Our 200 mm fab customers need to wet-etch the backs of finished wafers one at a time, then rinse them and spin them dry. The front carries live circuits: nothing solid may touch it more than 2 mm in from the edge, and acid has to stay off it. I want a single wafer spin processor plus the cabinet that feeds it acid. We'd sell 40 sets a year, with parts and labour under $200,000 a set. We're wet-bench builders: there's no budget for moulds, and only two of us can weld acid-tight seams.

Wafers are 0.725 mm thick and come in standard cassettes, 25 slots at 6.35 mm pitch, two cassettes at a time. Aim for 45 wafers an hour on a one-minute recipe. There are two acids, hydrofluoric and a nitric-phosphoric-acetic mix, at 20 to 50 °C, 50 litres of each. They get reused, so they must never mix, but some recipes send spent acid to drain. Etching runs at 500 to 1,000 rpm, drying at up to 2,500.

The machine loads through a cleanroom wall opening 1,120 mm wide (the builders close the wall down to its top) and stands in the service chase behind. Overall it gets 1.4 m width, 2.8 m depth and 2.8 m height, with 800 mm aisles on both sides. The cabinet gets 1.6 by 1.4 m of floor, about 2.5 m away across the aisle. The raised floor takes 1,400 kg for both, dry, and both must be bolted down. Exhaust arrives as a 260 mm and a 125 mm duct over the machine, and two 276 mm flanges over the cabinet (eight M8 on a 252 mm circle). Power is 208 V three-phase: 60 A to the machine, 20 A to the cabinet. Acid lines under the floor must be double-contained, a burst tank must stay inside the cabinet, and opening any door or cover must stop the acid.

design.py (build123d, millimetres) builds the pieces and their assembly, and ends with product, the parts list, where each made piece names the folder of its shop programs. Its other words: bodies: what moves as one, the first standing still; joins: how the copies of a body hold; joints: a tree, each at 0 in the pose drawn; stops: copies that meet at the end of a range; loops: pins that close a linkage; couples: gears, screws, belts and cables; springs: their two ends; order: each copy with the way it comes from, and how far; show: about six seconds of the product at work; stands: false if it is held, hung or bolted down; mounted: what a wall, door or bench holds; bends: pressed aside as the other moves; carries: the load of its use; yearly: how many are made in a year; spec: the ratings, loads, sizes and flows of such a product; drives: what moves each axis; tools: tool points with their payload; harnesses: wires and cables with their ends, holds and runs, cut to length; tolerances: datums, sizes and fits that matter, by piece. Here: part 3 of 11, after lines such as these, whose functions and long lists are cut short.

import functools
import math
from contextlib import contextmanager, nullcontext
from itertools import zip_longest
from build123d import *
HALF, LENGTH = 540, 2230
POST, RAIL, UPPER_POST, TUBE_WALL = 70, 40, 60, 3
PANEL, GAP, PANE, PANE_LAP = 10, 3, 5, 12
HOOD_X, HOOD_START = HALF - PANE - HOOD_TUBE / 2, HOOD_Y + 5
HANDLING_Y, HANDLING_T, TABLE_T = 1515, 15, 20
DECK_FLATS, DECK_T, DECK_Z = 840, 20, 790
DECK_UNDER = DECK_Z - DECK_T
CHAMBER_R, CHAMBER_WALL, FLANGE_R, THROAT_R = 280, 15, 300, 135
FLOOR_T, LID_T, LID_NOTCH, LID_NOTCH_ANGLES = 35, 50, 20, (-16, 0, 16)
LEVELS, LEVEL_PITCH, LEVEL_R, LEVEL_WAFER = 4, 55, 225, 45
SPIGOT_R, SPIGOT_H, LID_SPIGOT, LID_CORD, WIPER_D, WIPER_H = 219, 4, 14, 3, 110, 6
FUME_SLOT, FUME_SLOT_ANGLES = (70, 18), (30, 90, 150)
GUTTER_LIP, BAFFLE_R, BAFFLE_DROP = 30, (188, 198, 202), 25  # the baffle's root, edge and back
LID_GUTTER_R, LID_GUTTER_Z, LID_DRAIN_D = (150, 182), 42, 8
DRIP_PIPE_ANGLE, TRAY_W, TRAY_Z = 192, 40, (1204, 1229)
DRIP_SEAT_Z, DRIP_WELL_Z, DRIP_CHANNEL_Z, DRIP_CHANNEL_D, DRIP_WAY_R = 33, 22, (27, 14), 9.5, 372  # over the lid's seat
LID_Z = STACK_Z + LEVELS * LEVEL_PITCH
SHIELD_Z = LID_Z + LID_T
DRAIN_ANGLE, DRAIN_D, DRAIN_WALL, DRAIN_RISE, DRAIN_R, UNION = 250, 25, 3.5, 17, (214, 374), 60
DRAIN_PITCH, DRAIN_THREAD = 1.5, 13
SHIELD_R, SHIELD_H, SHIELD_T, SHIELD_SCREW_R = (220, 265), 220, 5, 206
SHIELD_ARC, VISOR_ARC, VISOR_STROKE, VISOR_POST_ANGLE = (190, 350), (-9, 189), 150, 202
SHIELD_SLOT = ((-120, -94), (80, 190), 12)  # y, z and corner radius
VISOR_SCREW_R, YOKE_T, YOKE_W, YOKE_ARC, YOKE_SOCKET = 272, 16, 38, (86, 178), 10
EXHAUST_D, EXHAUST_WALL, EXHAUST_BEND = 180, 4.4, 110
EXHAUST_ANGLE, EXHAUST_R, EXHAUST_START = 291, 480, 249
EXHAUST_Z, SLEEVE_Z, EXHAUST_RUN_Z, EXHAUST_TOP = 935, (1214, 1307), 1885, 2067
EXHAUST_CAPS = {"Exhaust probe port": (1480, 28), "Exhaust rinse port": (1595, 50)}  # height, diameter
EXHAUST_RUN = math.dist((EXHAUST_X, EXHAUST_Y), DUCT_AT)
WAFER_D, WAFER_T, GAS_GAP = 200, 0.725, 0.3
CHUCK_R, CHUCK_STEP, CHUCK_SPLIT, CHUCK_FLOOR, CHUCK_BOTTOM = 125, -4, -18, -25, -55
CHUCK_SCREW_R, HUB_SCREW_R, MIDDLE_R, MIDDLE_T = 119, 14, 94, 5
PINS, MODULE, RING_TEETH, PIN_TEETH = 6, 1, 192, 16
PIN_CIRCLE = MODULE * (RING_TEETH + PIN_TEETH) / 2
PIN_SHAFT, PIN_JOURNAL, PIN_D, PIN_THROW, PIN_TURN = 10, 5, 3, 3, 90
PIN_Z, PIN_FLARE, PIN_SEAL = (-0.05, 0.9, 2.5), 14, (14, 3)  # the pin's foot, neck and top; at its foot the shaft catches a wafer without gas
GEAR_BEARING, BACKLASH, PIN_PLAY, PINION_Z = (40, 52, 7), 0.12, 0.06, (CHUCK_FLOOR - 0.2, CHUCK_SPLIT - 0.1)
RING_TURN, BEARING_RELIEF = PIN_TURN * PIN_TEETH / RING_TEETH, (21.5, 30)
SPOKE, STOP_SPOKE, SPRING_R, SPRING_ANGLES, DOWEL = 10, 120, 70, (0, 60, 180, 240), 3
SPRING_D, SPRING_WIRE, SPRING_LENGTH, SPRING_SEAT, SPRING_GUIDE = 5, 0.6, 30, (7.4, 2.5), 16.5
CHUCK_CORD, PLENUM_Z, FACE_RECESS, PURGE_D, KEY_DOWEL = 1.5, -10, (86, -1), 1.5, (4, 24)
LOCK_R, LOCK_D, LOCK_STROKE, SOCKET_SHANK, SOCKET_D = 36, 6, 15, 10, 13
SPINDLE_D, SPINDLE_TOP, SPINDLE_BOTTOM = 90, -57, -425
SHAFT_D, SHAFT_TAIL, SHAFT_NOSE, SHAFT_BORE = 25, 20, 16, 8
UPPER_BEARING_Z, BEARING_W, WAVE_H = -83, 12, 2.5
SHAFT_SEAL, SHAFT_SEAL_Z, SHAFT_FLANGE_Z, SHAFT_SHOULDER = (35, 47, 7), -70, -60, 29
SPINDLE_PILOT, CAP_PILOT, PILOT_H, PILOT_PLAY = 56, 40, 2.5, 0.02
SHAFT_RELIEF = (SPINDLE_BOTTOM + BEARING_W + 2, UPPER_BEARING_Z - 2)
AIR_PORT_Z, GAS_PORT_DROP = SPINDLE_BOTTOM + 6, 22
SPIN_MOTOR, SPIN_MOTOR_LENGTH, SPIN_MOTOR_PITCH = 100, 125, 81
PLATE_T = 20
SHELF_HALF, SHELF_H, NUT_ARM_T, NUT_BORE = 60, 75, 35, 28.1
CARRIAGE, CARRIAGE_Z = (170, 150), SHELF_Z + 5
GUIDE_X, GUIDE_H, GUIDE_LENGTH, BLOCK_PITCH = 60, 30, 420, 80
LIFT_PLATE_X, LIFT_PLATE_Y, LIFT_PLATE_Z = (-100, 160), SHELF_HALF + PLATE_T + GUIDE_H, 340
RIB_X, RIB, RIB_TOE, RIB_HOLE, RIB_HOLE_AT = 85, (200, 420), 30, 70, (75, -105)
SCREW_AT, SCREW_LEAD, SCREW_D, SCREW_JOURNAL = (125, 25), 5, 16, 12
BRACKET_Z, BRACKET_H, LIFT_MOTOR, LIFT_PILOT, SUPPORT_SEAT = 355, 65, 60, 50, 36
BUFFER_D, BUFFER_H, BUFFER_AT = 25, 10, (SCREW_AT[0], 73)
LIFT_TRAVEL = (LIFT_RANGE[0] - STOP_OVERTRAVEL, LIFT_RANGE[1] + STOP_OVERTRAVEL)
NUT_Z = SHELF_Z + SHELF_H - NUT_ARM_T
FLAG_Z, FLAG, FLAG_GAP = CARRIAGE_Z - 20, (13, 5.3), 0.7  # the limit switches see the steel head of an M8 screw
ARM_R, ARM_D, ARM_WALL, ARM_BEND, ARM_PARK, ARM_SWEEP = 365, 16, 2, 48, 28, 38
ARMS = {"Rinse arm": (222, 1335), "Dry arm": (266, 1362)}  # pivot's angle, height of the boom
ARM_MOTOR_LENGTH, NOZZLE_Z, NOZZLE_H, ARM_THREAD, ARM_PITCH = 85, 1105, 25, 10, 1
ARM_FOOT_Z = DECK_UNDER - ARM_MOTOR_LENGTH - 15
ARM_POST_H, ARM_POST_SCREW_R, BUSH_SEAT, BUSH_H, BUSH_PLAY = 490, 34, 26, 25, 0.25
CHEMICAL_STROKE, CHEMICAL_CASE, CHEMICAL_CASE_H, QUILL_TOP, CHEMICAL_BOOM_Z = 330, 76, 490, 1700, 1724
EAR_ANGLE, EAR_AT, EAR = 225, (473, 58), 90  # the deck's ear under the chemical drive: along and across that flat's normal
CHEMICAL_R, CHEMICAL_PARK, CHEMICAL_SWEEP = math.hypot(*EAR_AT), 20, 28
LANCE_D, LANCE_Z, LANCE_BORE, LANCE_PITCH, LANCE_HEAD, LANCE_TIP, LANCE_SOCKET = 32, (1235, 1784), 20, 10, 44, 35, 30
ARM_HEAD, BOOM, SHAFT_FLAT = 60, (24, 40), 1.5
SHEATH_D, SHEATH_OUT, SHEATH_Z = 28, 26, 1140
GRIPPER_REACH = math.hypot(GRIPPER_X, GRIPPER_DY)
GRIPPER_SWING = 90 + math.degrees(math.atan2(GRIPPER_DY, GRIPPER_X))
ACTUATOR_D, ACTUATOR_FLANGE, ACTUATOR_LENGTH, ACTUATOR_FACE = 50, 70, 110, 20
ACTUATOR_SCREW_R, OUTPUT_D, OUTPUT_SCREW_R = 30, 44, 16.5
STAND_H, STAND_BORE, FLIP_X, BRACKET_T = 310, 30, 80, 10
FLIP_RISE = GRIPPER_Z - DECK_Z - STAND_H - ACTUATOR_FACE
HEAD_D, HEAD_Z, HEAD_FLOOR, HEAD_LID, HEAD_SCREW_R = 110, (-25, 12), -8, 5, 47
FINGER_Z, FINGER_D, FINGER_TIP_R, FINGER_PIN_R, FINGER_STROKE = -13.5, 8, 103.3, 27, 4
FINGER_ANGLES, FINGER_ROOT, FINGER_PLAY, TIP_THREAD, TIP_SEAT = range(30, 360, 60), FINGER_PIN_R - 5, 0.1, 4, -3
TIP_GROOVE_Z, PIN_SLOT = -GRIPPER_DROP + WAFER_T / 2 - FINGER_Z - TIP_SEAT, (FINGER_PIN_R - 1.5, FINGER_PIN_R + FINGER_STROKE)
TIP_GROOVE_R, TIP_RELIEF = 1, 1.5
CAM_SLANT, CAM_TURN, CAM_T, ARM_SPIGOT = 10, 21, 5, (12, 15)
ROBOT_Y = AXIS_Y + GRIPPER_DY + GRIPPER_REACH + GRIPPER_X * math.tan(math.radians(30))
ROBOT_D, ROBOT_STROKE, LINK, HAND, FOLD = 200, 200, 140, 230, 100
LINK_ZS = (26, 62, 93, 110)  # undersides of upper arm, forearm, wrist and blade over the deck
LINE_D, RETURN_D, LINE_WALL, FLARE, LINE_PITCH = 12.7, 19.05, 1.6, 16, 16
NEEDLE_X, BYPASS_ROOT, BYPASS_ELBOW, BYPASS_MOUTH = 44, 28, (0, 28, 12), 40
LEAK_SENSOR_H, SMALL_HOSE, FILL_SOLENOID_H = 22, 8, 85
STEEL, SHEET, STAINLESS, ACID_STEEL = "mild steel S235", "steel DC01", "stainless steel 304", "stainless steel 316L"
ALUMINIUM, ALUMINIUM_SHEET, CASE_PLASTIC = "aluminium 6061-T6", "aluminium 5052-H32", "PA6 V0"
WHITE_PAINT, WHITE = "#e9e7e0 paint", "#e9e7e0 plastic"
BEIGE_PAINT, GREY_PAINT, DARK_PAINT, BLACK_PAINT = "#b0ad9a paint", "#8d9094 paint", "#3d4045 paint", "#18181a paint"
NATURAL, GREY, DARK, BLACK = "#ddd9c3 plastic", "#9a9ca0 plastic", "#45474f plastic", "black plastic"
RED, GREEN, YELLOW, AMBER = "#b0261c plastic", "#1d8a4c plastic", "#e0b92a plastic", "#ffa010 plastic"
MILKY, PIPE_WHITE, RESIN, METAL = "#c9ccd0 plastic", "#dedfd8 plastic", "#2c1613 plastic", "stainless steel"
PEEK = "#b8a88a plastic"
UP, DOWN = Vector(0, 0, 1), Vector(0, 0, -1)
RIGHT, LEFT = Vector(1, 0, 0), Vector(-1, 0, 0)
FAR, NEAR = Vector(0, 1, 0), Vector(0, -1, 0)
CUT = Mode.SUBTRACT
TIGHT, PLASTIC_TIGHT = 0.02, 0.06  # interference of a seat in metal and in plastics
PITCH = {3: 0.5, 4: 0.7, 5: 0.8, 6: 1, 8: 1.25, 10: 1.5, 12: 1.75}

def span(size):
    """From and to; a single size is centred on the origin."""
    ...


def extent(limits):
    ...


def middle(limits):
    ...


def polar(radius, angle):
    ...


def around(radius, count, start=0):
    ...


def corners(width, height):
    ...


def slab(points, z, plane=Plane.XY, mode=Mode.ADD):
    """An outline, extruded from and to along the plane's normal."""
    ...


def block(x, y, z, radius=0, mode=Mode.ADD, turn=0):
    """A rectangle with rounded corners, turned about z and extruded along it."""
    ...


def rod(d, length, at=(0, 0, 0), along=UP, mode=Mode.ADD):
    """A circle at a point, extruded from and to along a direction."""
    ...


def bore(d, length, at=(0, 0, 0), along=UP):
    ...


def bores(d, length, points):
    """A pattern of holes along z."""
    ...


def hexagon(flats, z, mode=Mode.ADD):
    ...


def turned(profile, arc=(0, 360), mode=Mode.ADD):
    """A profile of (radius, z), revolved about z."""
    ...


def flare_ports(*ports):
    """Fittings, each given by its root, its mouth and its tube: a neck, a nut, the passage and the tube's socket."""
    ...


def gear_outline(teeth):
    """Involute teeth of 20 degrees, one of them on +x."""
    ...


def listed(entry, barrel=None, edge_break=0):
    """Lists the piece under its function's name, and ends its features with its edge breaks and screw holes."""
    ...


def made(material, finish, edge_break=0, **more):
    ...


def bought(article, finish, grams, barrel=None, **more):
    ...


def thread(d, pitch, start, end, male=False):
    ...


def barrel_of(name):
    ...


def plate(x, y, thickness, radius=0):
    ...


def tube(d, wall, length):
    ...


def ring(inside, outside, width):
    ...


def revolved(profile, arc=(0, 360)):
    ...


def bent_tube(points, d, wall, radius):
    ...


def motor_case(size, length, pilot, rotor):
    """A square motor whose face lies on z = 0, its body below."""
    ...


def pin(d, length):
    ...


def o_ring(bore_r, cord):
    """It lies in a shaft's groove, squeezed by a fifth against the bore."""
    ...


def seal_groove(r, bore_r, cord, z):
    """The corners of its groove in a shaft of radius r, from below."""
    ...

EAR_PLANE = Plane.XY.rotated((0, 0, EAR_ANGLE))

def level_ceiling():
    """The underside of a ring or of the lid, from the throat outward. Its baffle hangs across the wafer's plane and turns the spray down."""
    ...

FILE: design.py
@made("PP", NATURAL)
def make_level_ring():
    """The floor falls from the lip to a gutter, and the skirt sits on the ring below.
    Fumes pass under the baffle of the ring above, and leave behind it by six notches into the ring plenum."""
    wall, gutter, skirt, rebate = LEVEL_R - 12, 8, SPIGOT_R + 0.2, LEVEL_PITCH - SPIGOT_H - 0.5
    with BuildPart() as piece:
        turned([*level_ceiling(), (skirt, 0), (skirt, -SPIGOT_H), (LEVEL_R, -SPIGOT_H), (LEVEL_R, rebate), (SPIGOT_R, rebate),
                (SPIGOT_R, LEVEL_PITCH), (wall, LEVEL_PITCH), (wall, gutter, 4), (wall - 18, gutter), (THROAT_R, GUTTER_LIP)])
        for angle in FUME_SLOT_ANGLES:
            block(2 * FLANGE_R, FUME_SLOT[0], (LEVEL_PITCH - FUME_SLOT[1], LEVEL_PITCH), mode=CUT, turn=angle)
    return piece.part


@made("PP", NATURAL, threads=[thread(DRAIN_D, DRAIN_PITCH, (0, 0, 0), UP * DRAIN_THREAD, True)])
def make_drain_stub():
    """Its thread is sealed with PTFE tape."""
    return tube(DRAIN_D, DRAIN_WALL, extent(DRAIN_R))


def union_body():
    r = DRAIN_D / 2
    turned([(r, -16), (r + 5, -16), (r + 5, 0), (r, 0)])
    hexagon(36, (0, 26))
    flare_ports(((0, 0, 0), UP * UNION, RETURN_D))


@bought("PP weld socket 25 to 3/4 flare union", WHITE, 45, material="PP")
def make_drain_union():
    with BuildPart() as piece:
        union_body()
    return piece.part

@bought("PP weld socket 25 to 3/4 flare union, with a slanted inlet and an 8 mm elbow", WHITE, 55, material="PP")
def make_return_union():
    """The circulating acid joins the gutter's line here, pointing downstream."""
    slant = Vector(BYPASS_ELBOW) - UP * BYPASS_ROOT
    with BuildPart() as piece:
        union_body()
        rod(SMALL_HOSE + 4, (12, slant.length), UP * BYPASS_ROOT, slant.normalized())
        rod(SMALL_HOSE + 6, (-8, BYPASS_MOUTH), BYPASS_ELBOW)
        bore(SMALL_HOSE - 3, (0, slant.length), UP * BYPASS_ROOT, slant.normalized())
        bore(SMALL_HOSE - 2, (-4, BYPASS_MOUTH), BYPASS_ELBOW)
    return piece.part


@made("PP", NATURAL)
def make_chamber_lid():
    """A gutter in its top drains into the rinse level."""
    inside, (inner, outer) = CHAMBER_R - CHAMBER_WALL, LID_GUTTER_R
    r = inside - 0.3
    spigot = [(r - 12, 0), (r - 12, -LID_SPIGOT), (r - 1, -LID_SPIGOT), (r, 2 - LID_SPIGOT), *seal_groove(r, inside, LID_CORD, -LID_SPIGOT / 2),
              (r, 0)]
    with BuildPart() as piece:
        turned([*level_ceiling(), *spigot, (FLANGE_R, 0), (FLANGE_R, 30, 6), (CHAMBER_R - 20, 30), (SHIELD_R[0] + 10, LID_T),
                (outer + 12, LID_T), (outer, LID_GUTTER_Z), (inner, LID_GUTTER_Z), (inner - 8, LID_T), (THROAT_R, LID_T, 4)])
        bores(LID_NOTCH, (0, LID_T), [polar(FLANGE_R, angle) for angle in LID_NOTCH_ANGLES])
        for d, z in DRIP_WELL:
            bore(d, (z, LID_T), DRIP_PIPE_AT)
    return piece.part


CHEMICAL_PIVOT = EAR_PLANE.from_local_coords(EAR_AT)
LANCE_PARK = CHEMICAL_PIVOT - CHEMICAL_PIVOT.rotate(Axis.Z, CHEMICAL_PARK)
DRIP_PIPE_AT = Vector(polar(middle(LID_GUTTER_R), DRIP_PIPE_ANGLE))
DRIP_WELL = ((DRAIN_D, DRIP_SEAT_Z), (DRAIN_D - 2 * DRAIN_WALL, DRIP_WELL_Z))  # diameter and floor of the pipe's seat and of the well under it
DRIP_OUTLET = Rot(0, 0, DRIP_PIPE_ANGLE) * Location(Plane((FLANGE_R + 0.5, 0, DRIP_CHANNEL_Z[1]), FAR,
                                                          (FLANGE_R - middle(LID_GUTTER_R), 0, extent(DRIP_CHANNEL_Z))))


@made("PP", NATURAL)
def make_drip_tray():
    """It takes the drips and the priming flow of the parked lance; its drain is at the origin."""
    ends, wall = (-TRAY_W / 2, round((LANCE_PARK - DRIP_PIPE_AT).length) + TRAY_W / 2), 4
    with BuildPart() as piece:
        block(ends, TRAY_W, (0, extent(TRAY_Z)), 16)
        block((ends[0] + wall, ends[1] - wall), TRAY_W - 2 * wall, (PANEL, extent(TRAY_Z)), 16 - wall, CUT)
    return piece.part


@made("PP", NATURAL, threads=[thread(DRAIN_D, DRAIN_PITCH, (0, 0, 0), UP * DRAIN_THREAD, True)])
def make_drip_pipe():
    """It carries the tray, and drains it into a closed channel of the lid, which a hose leads on to waste."""
    return tube(DRAIN_D, DRAIN_WALL, TRAY_Z[0] + PANEL - LID_Z - DRIP_SEAT_Z)


def shield(arc):
    (low, high), flange = SHIELD_R, 8
    foot, rim = SHIELD_SCREW_R - 8, VISOR_SCREW_R + 7
    return revolved([(foot, 0), (low, 0), (high, SHIELD_H - flange), (rim, SHIELD_H - flange), (rim, SHIELD_H),
                     (high - SHIELD_T + 1.5, SHIELD_H), (low - SHIELD_T + 1.5, flange), (foot, flange)], arc)


@made("PVC", DARK)
def make_splash_shield():
    (y0, y1), (z0, z1), r = SHIELD_SLOT
    with BuildPart() as piece:
        add(shield(SHIELD_ARC))
        slab([(y0, z0, r), (y1, z0, r), (y1, z1, r), (y0, z1, r)], (SHIELD_SCREW_R - 20, FLANGE_R), Plane.YZ, CUT)
    return piece.part


@made("PVC", DARK)
def make_visor():
    return shield(VISOR_ARC)


@made(ALUMINIUM, DARK_PAINT)
def make_visor_yoke():
    """A bow on the visor's rim, and an arm whose socket takes the cylinder's rod."""
    r = VISOR_SCREW_R - 9 + YOKE_W / 2
    knee, post = Vector(polar(r, YOKE_ARC[1])), Vector(polar(ARM_R, VISOR_POST_ANGLE))
    with BuildPart() as piece:
        with BuildSketch() as plan:
            SlotArc(Edge.make_circle(r, start_angle=YOKE_ARC[0], end_angle=YOKE_ARC[1]), YOKE_W)
            SlotCenterPoint((knee + post) / 2, post, YOKE_W)
            fillet(plan.vertices().sort_by_distance(Vector(polar(r + YOKE_W / 2, YOKE_ARC[1])))[0], 20)
        extrude(amount=YOKE_T, dir=UP)
        bore(ARM_D + 0.04, (0, YOKE_SOCKET), post)
    return piece.part


VISOR_CYLINDER = "air cylinder 32 x 150, non-rotating extended rod, with rod lock and reed switches"


@bought(VISOR_CYLINDER, "aluminium", 1100, material=ALUMINIUM)
def make_visor_cylinder():
    with BuildPart() as piece:
        block(47, 47, (-VISOR_STROKE - 80, 0), 5)
        rod(30, (0, 12))
        bore(32.1, (-VISOR_STROKE - 55, -35))
        bore(ARM_D + 0.1, (-35, 12))
    return piece.part


@bought(VISOR_CYLINDER, METAL, 1200, material=STAINLESS)
def make_visor_rod():
    """A set screw in the yoke bears on the flat at its end."""
    end = SHIELD_Z + SHIELD_H + YOKE_SOCKET - DECK_UNDER
    with BuildPart() as piece:
        rod(32, (-VISOR_STROKE - 55, -VISOR_STROKE - 35))
        rod(ARM_D, (-VISOR_STROKE - 35, end))
        block((ARM_D / 2 - SHAFT_FLAT, ARM_D), ARM_D, (end - YOKE_SOCKET + 1, end), mode=CUT, turn=VISOR_POST_ANGLE)
    return piece.part


# ======== Exhaust

@made("PP", PIPE_WHITE)
def make_exhaust_stub():
    return tube(EXHAUST_D, EXHAUST_WALL, EXHAUST_R - EXHAUST_BEND - EXHAUST_START)


@made("PP", PIPE_WHITE)
def make_stub_collar():
    return ring(EXHAUST_D + 0.2, EXHAUST_D + 32, 20)


@bought("PP butt-weld bend 180, 90 degrees", PIPE_WHITE, 450, material="PP")
def make_exhaust_bend():
    """Its axes meet at the origin; its mouths point to +x and +z."""
    with BuildPart() as piece:
        with BuildSketch(Plane.XY.offset(EXHAUST_BEND)):
            Circle(EXHAUST_D / 2)
            Circle(EXHAUST_D / 2 - EXHAUST_WALL, mode=CUT)
        revolve(axis=Axis((EXHAUST_BEND, 0, EXHAUST_BEND), NEAR), revolution_arc=90)
    return piece.part


@made("PP", PIPE_WHITE)
def make_exhaust_neck():
    return tube(EXHAUST_D, EXHAUST_WALL, SLEEVE_Z[0] - EXHAUST_Z - EXHAUST_BEND)


@bought("flexible duct connector 180, PTFE cloth, with two clamp collars", PIPE_WHITE, 900, material="PP")
def make_exhaust_sleeve():
    r, length, collar = EXHAUST_D / 2, extent(SLEEVE_Z), 50
    ribs = [point for z in (10, length / 2, length - 10) for point in ((r + 2, z - 6), (r + 9, z), (r + 2, z + 6))]
    with BuildPart() as piece:
        turned([(r, -collar), (r + 13, -collar), (r + 13, 0), (r + 2, 0), *ribs, (r + 2, length), (r + 13, length),
                (r + 13, length + collar), (r, length + collar)])
        for z in (-collar / 2, length + collar / 2):
            block((r + 8, r + 24), 44, (z - 13, z + 13), 3, turn=-75)
            rod(12, (r + 24, r + 30), UP * z, polar(1, -75))  # the clamp's screw
            bore(5, (r + 27, r + 30), UP * z, polar(1, -75))
    return piece.part


@made("PP", PIPE_WHITE)
def make_exhaust_riser():
    return tube(EXHAUST_D, EXHAUST_WALL, EXHAUST_RUN_Z - EXHAUST_BEND - SLEEVE_Z[1])


def capped_nipple(name):
    r = EXHAUST_CAPS[name][1] / 2
    return revolved([(r - 5, 0), (r, 0), (r, 26), (r + 7, 26), (r + 7, 48, 4), (0, 48), (0, 42), (r - 5, 42)])


@bought("PP weld nipple 50 with screw cap", PIPE_WHITE, 45, material="PP")
def make_exhaust_rinse_port():
    return capped_nipple("Exhaust rinse port")


@bought("PP weld nipple 28 with screw cap", PIPE_WHITE, 25, material="PP")
def make_exhaust_probe_port():
    return capped_nipple("Exhaust probe port")


@made("PP", PIPE_WHITE)
def make_exhaust_run():
    return tube(EXHAUST_D, EXHAUST_WALL, EXHAUST_RUN - 2 * EXHAUST_BEND)


@made("PP", GREY)
def make_exhaust_outlet():
    return tube(EXHAUST_D, EXHAUST_WALL, EXHAUST_TOP - EXHAUST_RUN_Z - EXHAUST_BEND)


@made("PP", GREY)
def make_exhaust_flange():
    return ring(EXHAUST_D + 0.2, EXHAUST_D + 60, PANEL)


# ======== Chuck

@bought("silicon wafer 200", "#59607a chrome", 53, material="crystal silicon", prop=True)
def make_wafer():
    r = WAFER_D / 2
    with BuildPart() as piece:
        rod(WAFER_D, (0, WAFER_T))
        slab([(0, r - 1), (2, r + 1), (-2, r + 1)], (0, WAFER_T), mode=CUT)
    return piece.part


CHUCK_DOWELS, CHUCK_DOWEL_ZONE = around(CHUCK_SCREW_R, 2, 15), 0.06
SPRING_FOOT = SPRING_SEAT[1] - SPOKE / 2
SPRING_HEAD, SPRING_NOTCH = SPRING_FOOT - SPRING_LENGTH, [SPRING_R + x for x in span(SPRING_SEAT[0])]


@made("PVDF", WHITE)
def make_chuck_base():
    """Four channelled lugs seat and guide the closing springs; two round ones stop the ring gear when the pins are open.
    All six carry the middle disc against the plenum's pressure."""
    floor, rim, hub, stop = CHUCK_FLOOR - 0.3, CHUCK_R - 11, (GEAR_BEARING[0] + PLASTIC_TIGHT) / 2, 10
    with BuildPart() as piece:
        turned([(SHAFT_NOSE / 2, CHUCK_BOTTOM), (CHUCK_R - 30, CHUCK_BOTTOM), (CHUCK_R, floor - 6), (CHUCK_R, CHUCK_SPLIT), (rim, CHUCK_SPLIT),
                (rim, floor), (hub + 2, floor), (hub + 2, CHUCK_FLOOR), (hub, CHUCK_FLOOR), (hub, CHUCK_SPLIT), (SHAFT_NOSE / 2, CHUCK_SPLIT)])
        for angle in SPRING_ANGLES:
            block((SPRING_R - 8, SPRING_R + 8), (SPRING_HEAD - 6, SPRING_HEAD + SPRING_GUIDE), (floor, CHUCK_SPLIT), 2, turn=angle)
            block(SPRING_NOTCH, (SPRING_HEAD, SPRING_FOOT), (floor, CHUCK_SPLIT), 1.5, CUT, angle)
        for spoke in (STOP_SPOKE, STOP_SPOKE + 180):
            rod(stop, (floor, CHUCK_SPLIT), Vector(SPRING_R, -(SPOKE + stop) / 2).rotate(Axis.Z, spoke - RING_TURN))
        bores(PIN_JOURNAL, (floor - 5, floor), around(PIN_CIRCLE, PINS))
        with BuildSketch(Plane.XY.offset(floor)):
            with PolarLocations(LOCK_R, 2, -RING_TURN / 2):
                SlotCenterToCenter(6, SOCKET_D + 2, rotation=90)
        extrude(amount=CHUCK_BOTTOM - floor, mode=CUT)
    return piece.part


@made("PVDF", WHITE)
def make_chuck_middle_disc():
    """It lies on the base's hub and lugs and on the gear bearing's inner ring; a groove clears the outer one."""
    r, (hub, rim), relief = MIDDLE_R - 0.05, BEARING_RELIEF, 0.4
    return revolved([(SHAFT_BORE / 2, 0), (hub, 0), (hub, relief), (rim, relief), (rim, 0), (r, 0),
                     *seal_groove(r, MIDDLE_R, CHUCK_CORD, MIDDLE_T / 2), (r, MIDDLE_T), (SHAFT_BORE / 2, MIDDLE_T)])


@bought("O-ring 184 x 1.5, FFKM", "black rubber", 2, material="rubber FFKM")
def make_plenum_seal():
    return o_ring(MIDDLE_R, CHUCK_CORD)


@made("PVDF", WHITE)
def make_chuck_top():
    """A Bernoulli chuck: the plenum feeds a ring of slanted nozzles near the rim, whose jets draw the gas out from under the wafer."""
    face, plenum_r, seat, (recess_r, recess_z) = WAFER_D / 2 - 1.5, MIDDLE_R - 4, CHUCK_SPLIT + MIDDLE_T, FACE_RECESS
    with BuildPart() as piece:
        turned([(0, PLENUM_Z), (plenum_r, PLENUM_Z), (plenum_r, seat), (MIDDLE_R, seat), (MIDDLE_R, CHUCK_SPLIT + 1), (MIDDLE_R + 0.4, CHUCK_SPLIT),
                (CHUCK_R, CHUCK_SPLIT), (CHUCK_R, CHUCK_STEP), (face, CHUCK_STEP), (face, -GAS_GAP), (recess_r, -GAS_GAP),
                (recess_r, recess_z), (0, recess_z)])
        bores(PIN_SHAFT, (CHUCK_SPLIT, 0), around(PIN_CIRCLE, PINS))
        bores(PIN_SEAL[0] - PLASTIC_TIGHT, (CHUCK_SPLIT, CHUCK_SPLIT + PIN_SEAL[1]), around(PIN_CIRCLE, PINS))
    return piece.part


def lip_seal(shaft, outside, width):
    """Its lip points up, and is drawn a tenth into the shaft."""
    lip, r, t = shaft / 2 - 0.1, outside / 2, width / 4
    return revolved([(lip + t / 2, 0), (r, 0), (r, width), (r - t, width), (r - t, t), (lip + 1.4 * t, t), (lip + t, 3 * t), (lip, 3 * t)])


@bought("FFKM rotary lip seal 10 x 14 x 3 without spring", "black rubber", 0.5, material="rubber FFKM")
def make_pin_seal():
    return lip_seal(PIN_SHAFT - PIN_PLAY, *PIN_SEAL)


@bought("FKM rotary shaft seal 35 x 47 x 7, rubber-cased", "black rubber", 12, material="rubber FKM")
def make_spindle_seal():
    return lip_seal(*SHAFT_SEAL)


@made("PVDF", WHITE)
def make_edge_ring():
    """wafer pocket 200; it is notched for six pin shafts and for the six fingers of either gripper."""
    z = (CHUCK_STEP, 0.5)
    with BuildPart() as piece:
        rod(2 * CHUCK_R, z)
        bore(WAFER_D + 1.4, z)
        bores(PIN_SHAFT + 1, z, around(PIN_CIRCLE, PINS))
        for k in range(PINS // 2):
            for lean in span(2 * (GRIPPER_SWING - 90)):
                block(2 * (FINGER_TIP_R + FINGER_STROKE + 6), FINGER_D + 3, z, 5, CUT, turn=30 + 60 * k + lean - RING_TURN)
    return piece.part


@made("PEEK", PEEK)
def make_ring_gear():
    z, hub, rim = (CHUCK_FLOOR + 0.5, CHUCK_SPLIT - 0.5), 44, 88
    with BuildPart() as piece:
        slab(gear_outline(RING_TEETH), z, Plane.XY.rotated((0, 0, 180 / RING_TEETH)))
        with BuildSketch(Plane.XY.offset(z[0])) as windows:
            Circle(rim)
            Circle(hub, mode=CUT)
            with PolarLocations(0, PINS // 2, angular_range=180):
                Rectangle(2 * CHUCK_R, SPOKE, mode=CUT)
            fillet(windows.vertices(), 4)
        extrude(amount=extent(z), mode=CUT)
        for angle in SPRING_ANGLES:
            block(SPRING_NOTCH, (-SPOKE, SPRING_FOOT), z, 1.5, CUT, angle)
        bore(GEAR_BEARING[1] - PLASTIC_TIGHT, z)  # bearing 6808
        bores(SOCKET_SHANK, z, around(LOCK_R, 2))
    return piece.part


@made("PEEK", PEEK)
def make_locking_socket():
    """It hangs from the ring gear into the base's slot, where the locking rod finds it; a second one opposite keeps the chuck in balance."""
    shank, r, mouth, depth = (SOCKET_SHANK + PLASTIC_TIGHT) / 2, SOCKET_D / 2, LOCK_D / 2 + 0.2, CHUCK_BOTTOM + LOCK_STROKE + 1
    return revolved([(mouth, CHUCK_BOTTOM + 1), (r, CHUCK_BOTTOM + 1), (r, CHUCK_FLOOR + 0.5), (shank, CHUCK_FLOOR + 0.5),
                     (shank, CHUCK_SPLIT - 0.5), (0, CHUCK_SPLIT - 0.5), (0, depth), (mouth, depth)])


PIN_SHUT = math.degrees(math.acos((PIN_CIRCLE ** 2 + PIN_THROW ** 2 - (WAFER_D + PIN_D) ** 2 / 4) / (2 * PIN_CIRCLE * PIN_THROW)))
PIN_AT, PIN_HEAD = polar(PIN_THROW, 180 + PIN_SHUT), PIN_D + 2 * extent(PIN_Z[1:]) * math.tan(math.radians(PIN_FLARE))


@made("PEEK", PEEK)
def make_pin_shaft():
    """The chuck's axis lies toward -x; as drawn the pin touches the wafer's rim, and its flared head keeps the wafer from lifting."""
    foot, neck, top = PIN_Z
    with BuildPart() as piece:
        slab(gear_outline(PIN_TEETH), PINION_Z)
        rod(PIN_JOURNAL - PIN_PLAY, (CHUCK_FLOOR - 5, CHUCK_FLOOR))
        rod(PIN_SHAFT - PIN_PLAY, (CHUCK_SPLIT - 1, foot))
        rod(PIN_D, (foot, neck), PIN_AT)
        add(Solid.make_cone(PIN_D / 2, PIN_HEAD / 2, top - neck, Plane((*PIN_AT, neck))))
    return piece.part


THIN_BEARING = "ball bearing 6808, 40 x 52 x 7, ceramic balls"


@bought(THIN_BEARING, METAL, 12, material="stainless steel 440C")
def make_gear_bearing_inner_ring():
    return ring(GEAR_BEARING[0], 44, GEAR_BEARING[2])


@bought(THIN_BEARING, METAL, 20, material="stainless steel 440C")
def make_gear_bearing_outer_ring():
    return ring(44.1, *GEAR_BEARING[1:])


@made(STAINLESS, METAL)
def make_closing_spring():
    return tube(SPRING_D, SPRING_WIRE, SPRING_LENGTH)


@listed({"bought": "ISO2338 3x16"})
def make_long_dowel():
    return pin(DOWEL, (0, 16))


@listed({"bought": "ISO2338 4x24", "material": ACID_STEEL})
def make_locating_dowel():
    return pin(KEY_DOWEL[0], (0, KEY_DOWEL[1]))


# ======== Spindle and lift

SHAFT_END = SPINDLE_BOTTOM - PLATE_T - SPIN_MOTOR_LENGTH - 12


@made(ACID_STEEL, METAL, threads=[thread(SHAFT_D, 1.5, UP * (SPINDLE_BOTTOM - 10), UP * (SPINDLE_BOTTOM + 1), True)])
def make_spindle_shaft():
    """It is relieved between its two bearing seats, 25 k5. The chuck's tapped holes end inside the seal's journal, which has a lead-in."""
    r, tail, nose, shoulder = SHAFT_D / 2, SHAFT_TAIL / 2, SHAFT_NOSE / 2 - 0.02, UPPER_BEARING_Z + BEARING_W
    journal, (low, high) = SHAFT_SEAL[0] / 2, SHAFT_RELIEF
    return revolved([(SHAFT_BORE / 2, SHAFT_END), (tail - 0.5, SHAFT_END), (tail, SHAFT_END + 1), (tail, SPINDLE_BOTTOM - 11),
                     (r - 1, SPINDLE_BOTTOM - 11),
                     (r, SPINDLE_BOTTOM - 10), (r, low), (r - 0.5, low + 2), (r - 0.5, high - 2), (r, high), (r, shoulder),
                     (SHAFT_SHOULDER / 2, shoulder), (journal - 1, shoulder + 1), (journal, shoulder + 4), (journal, SHAFT_FLANGE_Z),
                     (25, SHAFT_FLANGE_Z), (25, CHUCK_BOTTOM), (nose, CHUCK_BOTTOM), (nose, CHUCK_SPLIT - 1),
                     (nose - 0.5, CHUCK_SPLIT), (SHAFT_BORE / 2, CHUCK_SPLIT)])


@made(ACID_STEEL, GREY_PAINT)
def make_spindle_housing():
    """Its top and the upper 300 mm of its outside are coated with ECTFE and ground to size; its seats stay bare."""
    seat, waist, labyrinth = 23.5, 21, 25.5  # bearings 6005: the upper in 47 N7, the lower slides in 47 H7
    upper, lower = SHAFT_FLANGE_Z - 2, SPINDLE_BOTTOM + BEARING_W + WAVE_H
    pilot, end = (SPINDLE_PILOT - PILOT_PLAY) / 2, SPINDLE_BOTTOM - PILOT_H
    return revolved([(seat, end + 1), (seat + 0.5, end), (pilot, end), (pilot, SPINDLE_BOTTOM),
                     (SPINDLE_D / 2, SPINDLE_BOTTOM), (SPINDLE_D / 2, SPINDLE_TOP, 1),
                     (labyrinth, SPINDLE_TOP), (labyrinth, upper), (seat + 0.5, upper), (seat - TIGHT / 2, upper - 1),
                     (seat - TIGHT / 2, UPPER_BEARING_Z),
                     (waist, UPPER_BEARING_Z), (waist, lower), (seat, lower)])


@bought("wave spring for a 47 bearing seat, free height 4, 120 N at 2.5", METAL, 3, material="stainless spring steel 301")
def make_preload_spring():
    return ring(40, 46.5, WAVE_H)


@listed({"bought": "BEARING 6005"})
def make_spindle_bearing_inner_ring():
    return ring(25, 32, BEARING_W)


@listed({"bought": "BEARING 6005"})
def make_spindle_bearing_outer_ring():
    return ring(32.4, 47, BEARING_W)


@bought("bearing lock nut M25 x 1.5", METAL, 28, material=STAINLESS, threads=[thread(SHAFT_D, 1.5, (0, 0, 0), (0, 0, 7))])
def make_spindle_nut():
    return revolved([(SHAFT_D / 2, 0), (19, 0), (19, 5), (16, 7), (SHAFT_D / 2, 7)])


SPIN_SERVO = "hollow-shaft servo motor 200 V 750 W, 2.4 N m, 3000 rpm, with encoder and shaft clamp"


@bought(SPIN_SERVO, BLACK_PAINT, 3200, material=ALUMINIUM)
def make_spin_motor_case():
    with BuildPart() as piece:
        block(SPIN_MOTOR, SPIN_MOTOR, (-SPIN_MOTOR_LENGTH, 0), 8)
        rod(SPINDLE_PILOT - PILOT_PLAY, (0, PILOT_H))
        bore(36.1, (-SPIN_MOTOR_LENGTH, PILOT_H))
        bore(CAP_PILOT, (-SPIN_MOTOR_LENGTH, PILOT_H + 1 - SPIN_MOTOR_LENGTH))
    return piece.part


@bought(SPIN_SERVO, METAL, 800, material=STEEL)
def make_spin_motor_rotor():
    return ring(SHAFT_TAIL, 36, SPIN_MOTOR_LENGTH - PILOT_H - 1)


@made("PEEK", PEEK)
def make_gas_feed_cap():
    """Its pilot centres it in the motor, and the shaft's end runs in it with a narrow gap; the nitrogen line screws in from the side."""
    gap, pilot, well, bottom = SHAFT_TAIL / 2 + 0.08, (CAP_PILOT - PILOT_PLAY) / 2, -GAS_PORT_DROP - 6, -GAS_PORT_DROP - 10
    return revolved([(gap, PILOT_H), (gap, -13), (SHAFT_BORE, -13), (SHAFT_BORE, well), (0, well), (0, bottom), (18, bottom), (18, -8), (32, -8),
                     (32, 0), (pilot, 0), (pilot, PILOT_H)])


LOCK_CYLINDER = "air cylinder 8 x 15 as an indexing plunger, hardened pin 6 in a guide bush, spring return, M12 x 1"
LOCK_GUIDE = 18


@bought(LOCK_CYLINDER, METAL, 24, (12, 1, 42), material=STAINLESS)
def make_locking_cylinder():
    with BuildPart() as piece:
        barrel_of("Locking cylinder")
        bore(8.1, (-LOCK_STROKE - LOCK_GUIDE - 4, -LOCK_GUIDE))
        bore(LOCK_D + 0.05, (-LOCK_GUIDE, 0))
    return piece.part


@bought(LOCK_CYLINDER, METAL, 9, material="stainless steel 17-4PH")
def make_locking_rod():
    r, piston = LOCK_D / 2, -LOCK_STROKE - LOCK_GUIDE
    return revolved([(0, piston - 4), (4, piston - 4), (4, piston), (r, piston), (r, -1), (r - 0.6, 0), (0, 0)])


@made(ALUMINIUM, "aluminium")
def make_spindle_shelf():
    """A deep saddle round the housing's foot; its arm carries the ball nut and both buffers."""
    front, tip, root, back = -8, LIFT_PLATE_X[1], CARRIAGE[0] / 2 + 10, BUFFER_AT[1] + 13
    with BuildPart() as piece:
        slab([(-SHELF_HALF, -SHELF_HALF, 10), (SHELF_HALF, -SHELF_HALF, 10), (SHELF_HALF, front, 12), (tip, front, 10), (tip, back, 10),
              (root + 5, back, 10), (root + 5, SHELF_HALF, 12), (-SHELF_HALF, SHELF_HALF)], (0, SHELF_H))
        block((SHELF_HALF, tip), (-SHELF_HALF + 10, back), (0, SHELF_H - NUT_ARM_T), mode=CUT)
        block((SPINDLE_D / 2 - 2, tip), 44, (0, SHELF_H - NUT_ARM_T), 11, CUT)  # fingers reach the air fitting
        bore(SPINDLE_D + 2, (PLATE_T, SHELF_H))
        bore(SPINDLE_PILOT, (0, PLATE_T))  # H7: it centres housing and motor
        bore(NUT_BORE, (0, SHELF_H), SCREW_AT)
    return piece.part


@made(ALUMINIUM, "aluminium")
def make_lift_carriage():
    return plate(*CARRIAGE, PLATE_T)


@made(ALUMINIUM, "aluminium")
def make_lift_plate():
    return plate(LIFT_PLATE_X, (0, DECK_UNDER - LIFT_PLATE_Z), PLATE_T)


@made(ALUMINIUM, "aluminium")
def make_lift_rib():
    """Two of them brace the lift plate to the deck, out to the line of its legs; cables pass the hole."""
    reach, drop = RIB
    with BuildPart() as piece:
        slab([(0, 0), (0, -drop), (RIB_TOE, -drop, 5), (reach, -RIB_TOE, 5), (reach, 0)], (0, PLATE_T))
        bore(RIB_HOLE, (0, PLATE_T), RIB_HOLE_AT)
    return piece.part


@bought("polyurethane buffer 25 x 10, 90 Shore A, M6 stud", "black rubber", 12, (6, 1, 10))
def make_lift_buffer():
    with BuildPart() as piece:
        rod(BUFFER_D, (0, BUFFER_H))
        barrel_of("Lift buffer")
    return piece.part


@bought("inductive proximity switch M12, 24 V, range 2 mm on steel, with lock nut", METAL, 35, (12, 1, PLATE_T + GUIDE_H - FLAG[1] - FLAG_GAP))
def make_limit_switch():
    with BuildPart() as piece:
        hexagon(17, (0, 4))
        rod(11, (4, 14))
        barrel_of("Limit switch")
    return piece.part


GUIDE = "profile rail guide size 20, 420 long, with two blocks"
GUIDE_SECTION = [(-10, 0), (10, 0), (10, 7), (7, 10), (10, 13), (10, 17.5), (-10, 17.5), (-10, 13), (-7, 10), (-10, 7)]


@bought(GUIDE, METAL, 930, material="bearing steel 100Cr6")
def make_guide_rail():
    with BuildPart() as piece:
        slab(GUIDE_SECTION, GUIDE_LENGTH, Plane.XZ)
    return piece.part


@bought(GUIDE, METAL, 300, material="bearing steel 100Cr6")
def make_guide_block():
    with BuildPart() as piece:
        block(44, 70, (4.5, GUIDE_H))
        slab([(x + math.copysign(0.03, x), z + 0.03 * (z > 15)) for x, z in GUIDE_SECTION], 70, Plane.XZ, CUT)
    return piece.part


BALL_SCREW = "ball screw 16 x 5 with flange nut"


@bought(BALL_SCREW, METAL, 620, material="bearing steel 100Cr6")
def make_ball_screw():
    """z = 0 is the top of its bracket."""
    top = DECK_UNDER - BRACKET_Z - BRACKET_H
    with BuildPart() as piece:
        rod(SCREW_JOURNAL, (-35, top + 8))
        rod(SCREW_D, (12, top))
    return piece.part


@bought(BALL_SCREW, METAL, 190, material="bearing steel 100Cr6")
def make_ball_nut():
    r = SCREW_D / 2 + 0.05
    return revolved([(r, -32), (14, -32), (14, 0), (24, 0), (24, 10), (r, 10)])


SCREW_SUPPORT = "flanged fixed bearing unit 12, paired angular-contact bearings"


@bought(SCREW_SUPPORT, "blackened steel", 200, material=STEEL)
def make_screw_support():
    pilot = SUPPORT_SEAT / 2 - 0.02
    return revolved([(9.05, -17), (pilot, -17), (pilot, 0), (27, 0), (27, 11), (9.05, 11)])


@bought(SCREW_SUPPORT, METAL, 30, material="bearing steel 100Cr6")
def make_screw_support_sleeve():
    return ring(SCREW_JOURNAL, 18, 30)


@made(ALUMINIUM, "aluminium")
def make_screw_bracket():
    """The lower buffer lands on its raised back."""
    stop = NUT_Z - BUFFER_H + LIFT_TRAVEL[0] - BRACKET_Z
    with BuildPart() as piece:
        block(LIFT_MOTOR + 4, (-LIFT_MOTOR / 2 - 2, LIFT_PLATE_Y - SCREW_AT[1]), (0, BRACKET_H))
        block(LIFT_MOTOR + 4, (SHELF_HALF - SCREW_AT[1], LIFT_PLATE_Y - SCREW_AT[1]), (0, stop))
        bore(SUPPORT_SEAT, (0, BRACKET_H))
        bore(LIFT_PILOT, (0, 3))
    return piece.part


LIFT_SERVO = "servo motor 200 V 400 W, 1.27 N m, 3000 rpm, with brake and encoder"


@bought(LIFT_SERVO, BLACK_PAINT, 1600, material=ALUMINIUM)
def make_lift_motor_case():
    with BuildPart() as piece:
        add(motor_case(LIFT_MOTOR, 135, LIFT_PILOT - 0.04, 14))
        for x, y in corners(LIFT_MOTOR, LIFT_MOTOR):
            block((x - 10.5, x + 10.5), (y - 10.5, y + 10.5), (-135, -8), 4, CUT)
    return piece.part


@bought(LIFT_SERVO, METAL, 115, material=STEEL)
def make_lift_motor_shaft():
    return pin(14, (-65, 29))


@bought("bellows clamp coupling 14 to 12", "aluminium", 60, material=ALUMINIUM)
def make_lift_coupling():
    r, half, lower, upper = 16, 17, 7, SCREW_JOURNAL / 2
    return revolved([(lower, -half), (r, -half), (r, half), (upper, half), (upper, 0), (lower, 0)])

@listed({"bought": "BEARING 6001"})
def make_screw_bearing_inner_ring():
    return ring(12, 17.1, 8)


@listed({"bought": "BEARING 6001"})
def make_screw_bearing_outer_ring():
    return ring(17.5, 28, 8)


# ======== Dispense arms

def arm_corners(name):
    """A coated tube, from the foot of its pivot leg; a PFA hose runs through it, unbroken from the valve to the tip."""
    rise = ARMS[name][1] - ARM_FOOT_Z
    return [(0, 0, 0), (0, 0, rise), (ARM_R, 0, rise), (ARM_R, 0, NOZZLE_Z + NOZZLE_H - ARM_FOOT_Z)]


def arm_threads(name):
    return [thread(ARM_D, ARM_PITCH, end, Vector(end) + UP * ARM_THREAD, True) for end in arm_corners(name)[::3]]


def dispense_arm(name):
    return bent_tube(arm_corners(name), ARM_D, ARM_WALL, ARM_BEND)


@made(ACID_STEEL, WHITE_PAINT, threads=arm_threads("Rinse arm"))
def make_rinse_arm():
    return dispense_arm("Rinse arm")


@made(ACID_STEEL, WHITE_PAINT, threads=arm_threads("Dry arm"))
def make_dry_arm():
    return dispense_arm("Dry arm")


@made(ALUMINIUM, DARK_PAINT)
def make_chemical_arm():
    """A boom between two heads: one sits on the drive's shaft, the other holds the lance."""
    head, neck = ARM_HEAD / 2, BOOM[0] / 2
    flank = [(-head, head, 8), (head, head, 6), (head, neck, 8), (CHEMICAL_R - head, neck, 8), (CHEMICAL_R - head, head, 6),
             (CHEMICAL_R + head, head, 8)]
    with BuildPart() as piece:
        slab([(x, -y, radius) for x, y, radius in flank] + flank[::-1], BOOM[1])
        bores(LANCE_D, span(BOOM[1]), [(0, 0), (CHEMICAL_R, 0)])
    return piece.part


@made("PVDF", DARK)
def make_lance():
    """It hangs by its head on the arm. The conduit plugs into the head; both hoses run on unbroken, and are pressed into the tip at z = 0."""
    r, head, top = LANCE_D / 2 - 0.05, LANCE_HEAD / 2, extent(LANCE_Z)
    shoulder = CHEMICAL_BOOM_Z + BOOM[1] / 2 - LANCE_Z[0]
    with BuildPart() as piece:
        turned([(0, 0), (r - 4, 0), (r, 30), (r, shoulder), (head, shoulder), (head, top), (SHEATH_D / 2, top), (SHEATH_D / 2, top - LANCE_SOCKET),
                (LANCE_BORE / 2, top - LANCE_SOCKET), (LANCE_BORE / 2, LANCE_TIP), (0, LANCE_TIP - 0.3 * LANCE_BORE)])
        bores(SMALL_HOSE, (0, LANCE_TIP), [(0, y) for y in span(LANCE_PITCH)])
    return piece.part


@bought("conduit holder 28 on an M8 stud", DARK, 40, (8, 1.25, 7), material="PA6")
def make_conduit_holder():
    with BuildPart() as piece:
        block(44, 40, (0, 48), 6)
        barrel_of("Conduit holder")
        bore(SHEATH_D, 40, UP * SHEATH_OUT, FAR)
    return piece.part


@made("PTFE", WHITE, threads=[thread(ARM_D, ARM_PITCH, UP * (NOZZLE_H + ARM_THREAD), UP * NOZZLE_H)])
def make_nozzle():
    """A cap that screws onto either end of an arm, and grips the hose that passes it."""
    r, hose, rim, floor = ARM_D / 2, SMALL_HOSE / 2, NOZZLE_H + ARM_THREAD, NOZZLE_H - 3
    return revolved([(hose, 0), (hose + 2, 0), (hose + 2, 6), (r + 3, 16), (r + 3, rim), (r, rim), (r, NOZZLE_H), (r - ARM_PITCH / 2, NOZZLE_H),
                     (r - ARM_PITCH / 2, floor), (hose, floor)])


@made("PVC", DARK)
def make_arm_post():
    foot, neck, ledge = ARM_POST_SCREW_R + 8, 27, ARM_POST_H - BUSH_H - 1
    return revolved([(12, 0), (foot, 0), (foot, 12), (neck, 12), (neck, ARM_POST_H, 3), (BUSH_SEAT / 2, ARM_POST_H), (BUSH_SEAT / 2, ledge),
                     (12, ledge)])


@made("PTFE", WHITE)
def make_post_bush():
    """Its play allows for the press fit's closure, the drawn tube's tolerance and the arm's coat."""
    r, seat = (ARM_D + BUSH_PLAY) / 2, (BUSH_SEAT + PLASTIC_TIGHT) / 2
    return revolved([(r, -BUSH_H), (seat - 0.5, -BUSH_H), (seat, 1 - BUSH_H), (seat, 0), (18, 0), (18, 4), (r, 4)])


ARM_MOTOR = "hollow-shaft stepper motor 57 mm 24 V 2 A with strain wave reducer 30:1, shaft clamp and home sensor"


@bought(ARM_MOTOR, BLACK_PAINT, 1400, material=ALUMINIUM)
def make_arm_motor_case():
    with BuildPart() as piece:
        add(motor_case(57, ARM_MOTOR_LENGTH, 38, 24))
        bore(24.1, (-ARM_MOTOR_LENGTH, 0))
    return piece.part


@bought(ARM_MOTOR, METAL, 120, material=STEEL)
def make_arm_motor_shaft():
    return revolved([(ARM_D / 2, -ARM_MOTOR_LENGTH), (12, -ARM_MOTOR_LENGTH), (12, 0), (ARM_D / 2, 0)])


CHEMICAL_DRIVE = "lift-and-turn servo actuator 48 V 2 x 100 W, stroke 330, with brake"


@bought(CHEMICAL_DRIVE, DARK_PAINT, 5200, material=ALUMINIUM)
def make_chemical_drive_case():
    with BuildPart() as piece:
        block(CHEMICAL_CASE, CHEMICAL_CASE, (0, CHEMICAL_CASE_H), 5)
        bore(56.1, (50, CHEMICAL_CASE_H))
    return piece.part


@bought(CHEMICAL_DRIVE, DARK_PAINT, 1300, material=STAINLESS)
def make_chemical_drive_quill():
    foot, top, r = CHEMICAL_STROKE + 58, QUILL_TOP - DECK_Z, LANCE_D / 2 + 0.03
    return revolved([(0, foot), (28, foot), (28, top), (r, top), (r, top - 80), (0, top - 80)])


@bought(CHEMICAL_DRIVE, METAL, 700, material=STAINLESS)
def make_chemical_drive_shaft():
    """z = 0 is the middle of the arm, which rests on its collar; a set screw bears on its flat."""
    low, high = span(BOOM[1])
    with BuildPart() as piece:
        rod(LANCE_D - 0.04, (QUILL_TOP - CHEMICAL_BOOM_Z - 80, high))
        rod(44, (low - 3, low))
        block(LANCE_D, (LANCE_D / 2 - SHAFT_FLAT, LANCE_D), (low + 8, high), mode=CUT)
    return piece.part


# ======== Grippers

ACTUATOR = "servo actuator 48 V 60 W with strain wave reducer 100:1, brake and encoder"


@bought(ACTUATOR, BLACK_PAINT, 620, material=ALUMINIUM)
def make_actuator_case():
    return revolved([(0, -ACTUATOR_LENGTH), (ACTUATOR_D / 2, -ACTUATOR_LENGTH), (ACTUATOR_D / 2, 0), (ACTUATOR_FLANGE / 2, 0),
                     (ACTUATOR_FLANGE / 2, 8), (15.05, 8), (15.05, -20), (0, -20)])


@bought(ACTUATOR, METAL, 160, material=STEEL)
def make_actuator_output():
    return revolved([(0, -20), (15, -20), (15, 8.5), (OUTPUT_D / 2, 8.5), (OUTPUT_D / 2, ACTUATOR_FACE), (0, ACTUATOR_FACE)])


@made(ALUMINIUM, GREY_PAINT)
def make_gripper_stand():
    """The swing actuator hangs in its top; the lead runs down its bore."""
    with BuildPart() as piece:
        block(ACTUATOR_FLANGE, ACTUATOR_FLANGE, (0, STAND_H))
        bore(STAND_BORE, (0, STAND_H))
        bore(ACTUATOR_D + 0.2, (STAND_H - ACTUATOR_LENGTH - 2, STAND_H))
    return piece.part


@made(ALUMINIUM, GREY_PAINT)
def make_flip_bracket():
    half, foot = ACTUATOR_FLANGE / 2, 25
    flank = [(foot, 0, 0), (foot, BRACKET_T + 3, 10), (half, FLIP_RISE - 15, 0), (half, FLIP_RISE + half, half - 1)]
    with BuildPart() as piece:
        slab([(-foot, -foot, 20), (FLIP_X, -foot), (FLIP_X, foot), (-foot, foot, 20)], (0, BRACKET_T))
        slab(flank + [(-y, z, radius) for y, z, radius in flank[::-1]], (FLIP_X - BRACKET_T, FLIP_X), Plane.YZ)
        bore(ACTUATOR_D + 0.2, (0, FLIP_X), (0, 0, FLIP_RISE), RIGHT)
    return piece.part


@made("PVC", GREY)
def make_flip_cover():
    r, depth, plug = ACTUATOR_D / 2 + 0.5, ACTUATOR_LENGTH - BRACKET_T + 1, 11
    return revolved([(r, 0), (ACTUATOR_FLANGE / 2, 0), (ACTUATOR_FLANGE / 2, -depth - 4, 2), (plug, -depth - 4), (plug, -depth), (r, -depth)])


@made(ALUMINIUM, DARK_PAINT)
def make_gripper_arm():
    length, r = GRIPPER_REACH - FLIP_X - ACTUATOR_FACE - HEAD_D / 2, ARM_SPIGOT[0] / 2 - 0.02
    return revolved([(0, 0), (OUTPUT_D / 2, 0), (OUTPUT_D / 2, 6), (10, 6, 2), (10, length), (r, length), (r, length + ARM_SPIGOT[1], 0.5),
                     (0, length + ARM_SPIGOT[1])])


@made("PVDF", WHITE)
def make_gripper_body():
    """The arm enters from -x; six fingers slide in radial bores."""
    r = HEAD_D / 2
    with BuildPart() as piece:
        turned([(0, HEAD_Z[0]), (r, HEAD_Z[0], 3), (r, HEAD_Z[1]), (38, HEAD_Z[1]), (38, HEAD_FLOOR), (0, HEAD_FLOOR)])
        bore(ARM_SPIGOT[0], (FINGER_ROOT, r), along=LEFT)
        for angle in FINGER_ANGLES:
            bore(FINGER_D, (FINGER_ROOT, r), (0, 0, FINGER_Z), polar(1, angle))
            block([end + x for end, x in zip(PIN_SLOT, span(DOWEL + 0.2))], DOWEL + 0.2, (FINGER_Z, HEAD_FLOOR), 1.5, CUT, angle)
    return piece.part


@made("PVDF", WHITE)
def make_gripper_lid():
    return ring(14.1, HEAD_D, HEAD_LID)


@made("acetal (POM)", WHITE)
def make_finger_cam():
    """Six straight slots lead the fingers' pins outward as it turns."""
    offset, start = polar(FINGER_PIN_R, CAM_SLANT)
    end, z = offset * math.tan(math.radians(CAM_SLANT + CAM_TURN)), HEAD_FLOOR + 0.2
    with BuildPart() as piece:
        turned([(2.5, z), (37, z), (37, z + CAM_T), (7.5, z + CAM_T), (7.5, 7), (2.5, 7)])
        for angle in FINGER_ANGLES:
            block([offset + v for v in span(DOWEL + 0.1)], (start - 2.5, end + 2.5), (z, z + CAM_T), 1.5, CUT, angle - CAM_SLANT)
    return piece.part


@made("PEEK", WHITE, threads=[thread(TIP_THREAD, PITCH[TIP_THREAD], (FINGER_TIP_R, 0, TIP_SEAT), (FINGER_TIP_R, 0, FINGER_D / 2))])
def make_finger_rod():
    with BuildPart() as piece:
        rod(FINGER_D - FINGER_PLAY, (FINGER_ROOT, FINGER_TIP_R + 6), along=RIGHT)
        block((FINGER_TIP_R - 6, FINGER_TIP_R + 6), FINGER_D, (-FINGER_D / 2, TIP_SEAT), mode=CUT)
        bore(DOWEL, FINGER_D, (FINGER_PIN_R, 0))
        bore(TIP_THREAD, FINGER_D, (FINGER_TIP_R, 0))
    return piece.part


@made("PEEK", WHITE, threads=[thread(TIP_THREAD, PITCH[TIP_THREAD], (0, 0, TIP_RELIEF), (0, 0, 6), True)])
def make_finger_tip():
    """Its groove takes the wafer's rim."""
    r, stud, end = FINGER_D / 2, TIP_THREAD / 2, TIP_GROOVE_Z - 2
    with BuildPart() as piece:
        turned([(0, end), (r, end), (r, 0), (stud - 0.5, 0), (stud - 0.5, TIP_RELIEF), (stud, TIP_RELIEF), (stud, 5.5), (stud - 0.5, 6), (0, 6)])
        with Locations(UP * TIP_GROOVE_Z):
            Torus(r, TIP_GROOVE_R, mode=CUT)
    return piece.part


VANE_ACTUATOR = "air vane rotary actuator size 15, spring return"


@bought(VANE_ACTUATOR, WHITE_PAINT, 60, material=ALUMINIUM)
def make_finger_actuator_case():
    return motor_case(34, 28, 14, 5)


@bought(VANE_ACTUATOR, METAL, 6, material=STAINLESS)
def make_finger_actuator_shaft():
    return pin(5, (-14, 22))


# ======== Robot, ports and electrical rack

@made(ALUMINIUM, WHITE_PAINT)
def make_handling_deck():
    near, step, far, narrow = HANDLING_Y - ROBOT_Y, HOOD_START - ROBOT_Y, LENGTH - ROBOT_Y, HALF - UPPER_POST - 5
    with BuildPart() as piece:
        slab([(-narrow, near), (narrow, near), (narrow, step, 4), (HALF, step), (HALF, far), (-HALF, far), (-HALF, step), (-narrow, step, 4)],
             (-HANDLING_T, 0))
        bore(ROBOT_D + 2, (-HANDLING_T, 0))
    return piece.part


@made("PVC", RED)
def make_load_table():
    with BuildPart() as piece:
        block(2 * HALF, (HOOD_START - ROBOT_Y, LENGTH - ROBOT_Y), (0, TABLE_T))
        block(ROBOT_D + 60, (-ROBOT_D, ROBOT_D / 2 + 30), (0, TABLE_T), ROBOT_D / 2 + 25, CUT)
    return piece.part


ROBOT = "wafer handling robot, four servo axes, 200 V 400 W, with vacuum line and laser mapper"


@bought(ROBOT, "aluminium", 15000, material=ALUMINIUM)
def make_robot_base():
    r = ROBOT_D / 2
    return revolved([(0, -420), (r, -420), (r, 0), (r + 25, 0), (r + 25, 12), (55.05, 12), (55.05, -300), (0, -300)])


@bought(ROBOT, "aluminium", 4500, material=ALUMINIUM)
def make_robot_column():
    top = LINK_ZS[0] - 1
    return revolved([(0, -300), (55, -300), (55, top), (20.05, top), (20.05, top - 19), (0, top - 19)])


def robot_link(height, root, tip):
    with BuildPart() as piece:
        rod(root, (0, height))
        rod(tip, (0, height), (LINK, 0))
        slab([(0, 1 - root / 2), (LINK, 1 - tip / 2), (LINK, tip / 2 - 1), (0, root / 2 - 1)], (0, height))
        rod(40, (-20, 0))
        bore(40.1, (height - 19, height), (LINK, 0))
    return piece.part


@bought(ROBOT, WHITE_PAINT, 1300, material=ALUMINIUM)
def make_robot_upper_arm():
    return robot_link(LINK_ZS[1] - LINK_ZS[0] - 1, 100, 72)
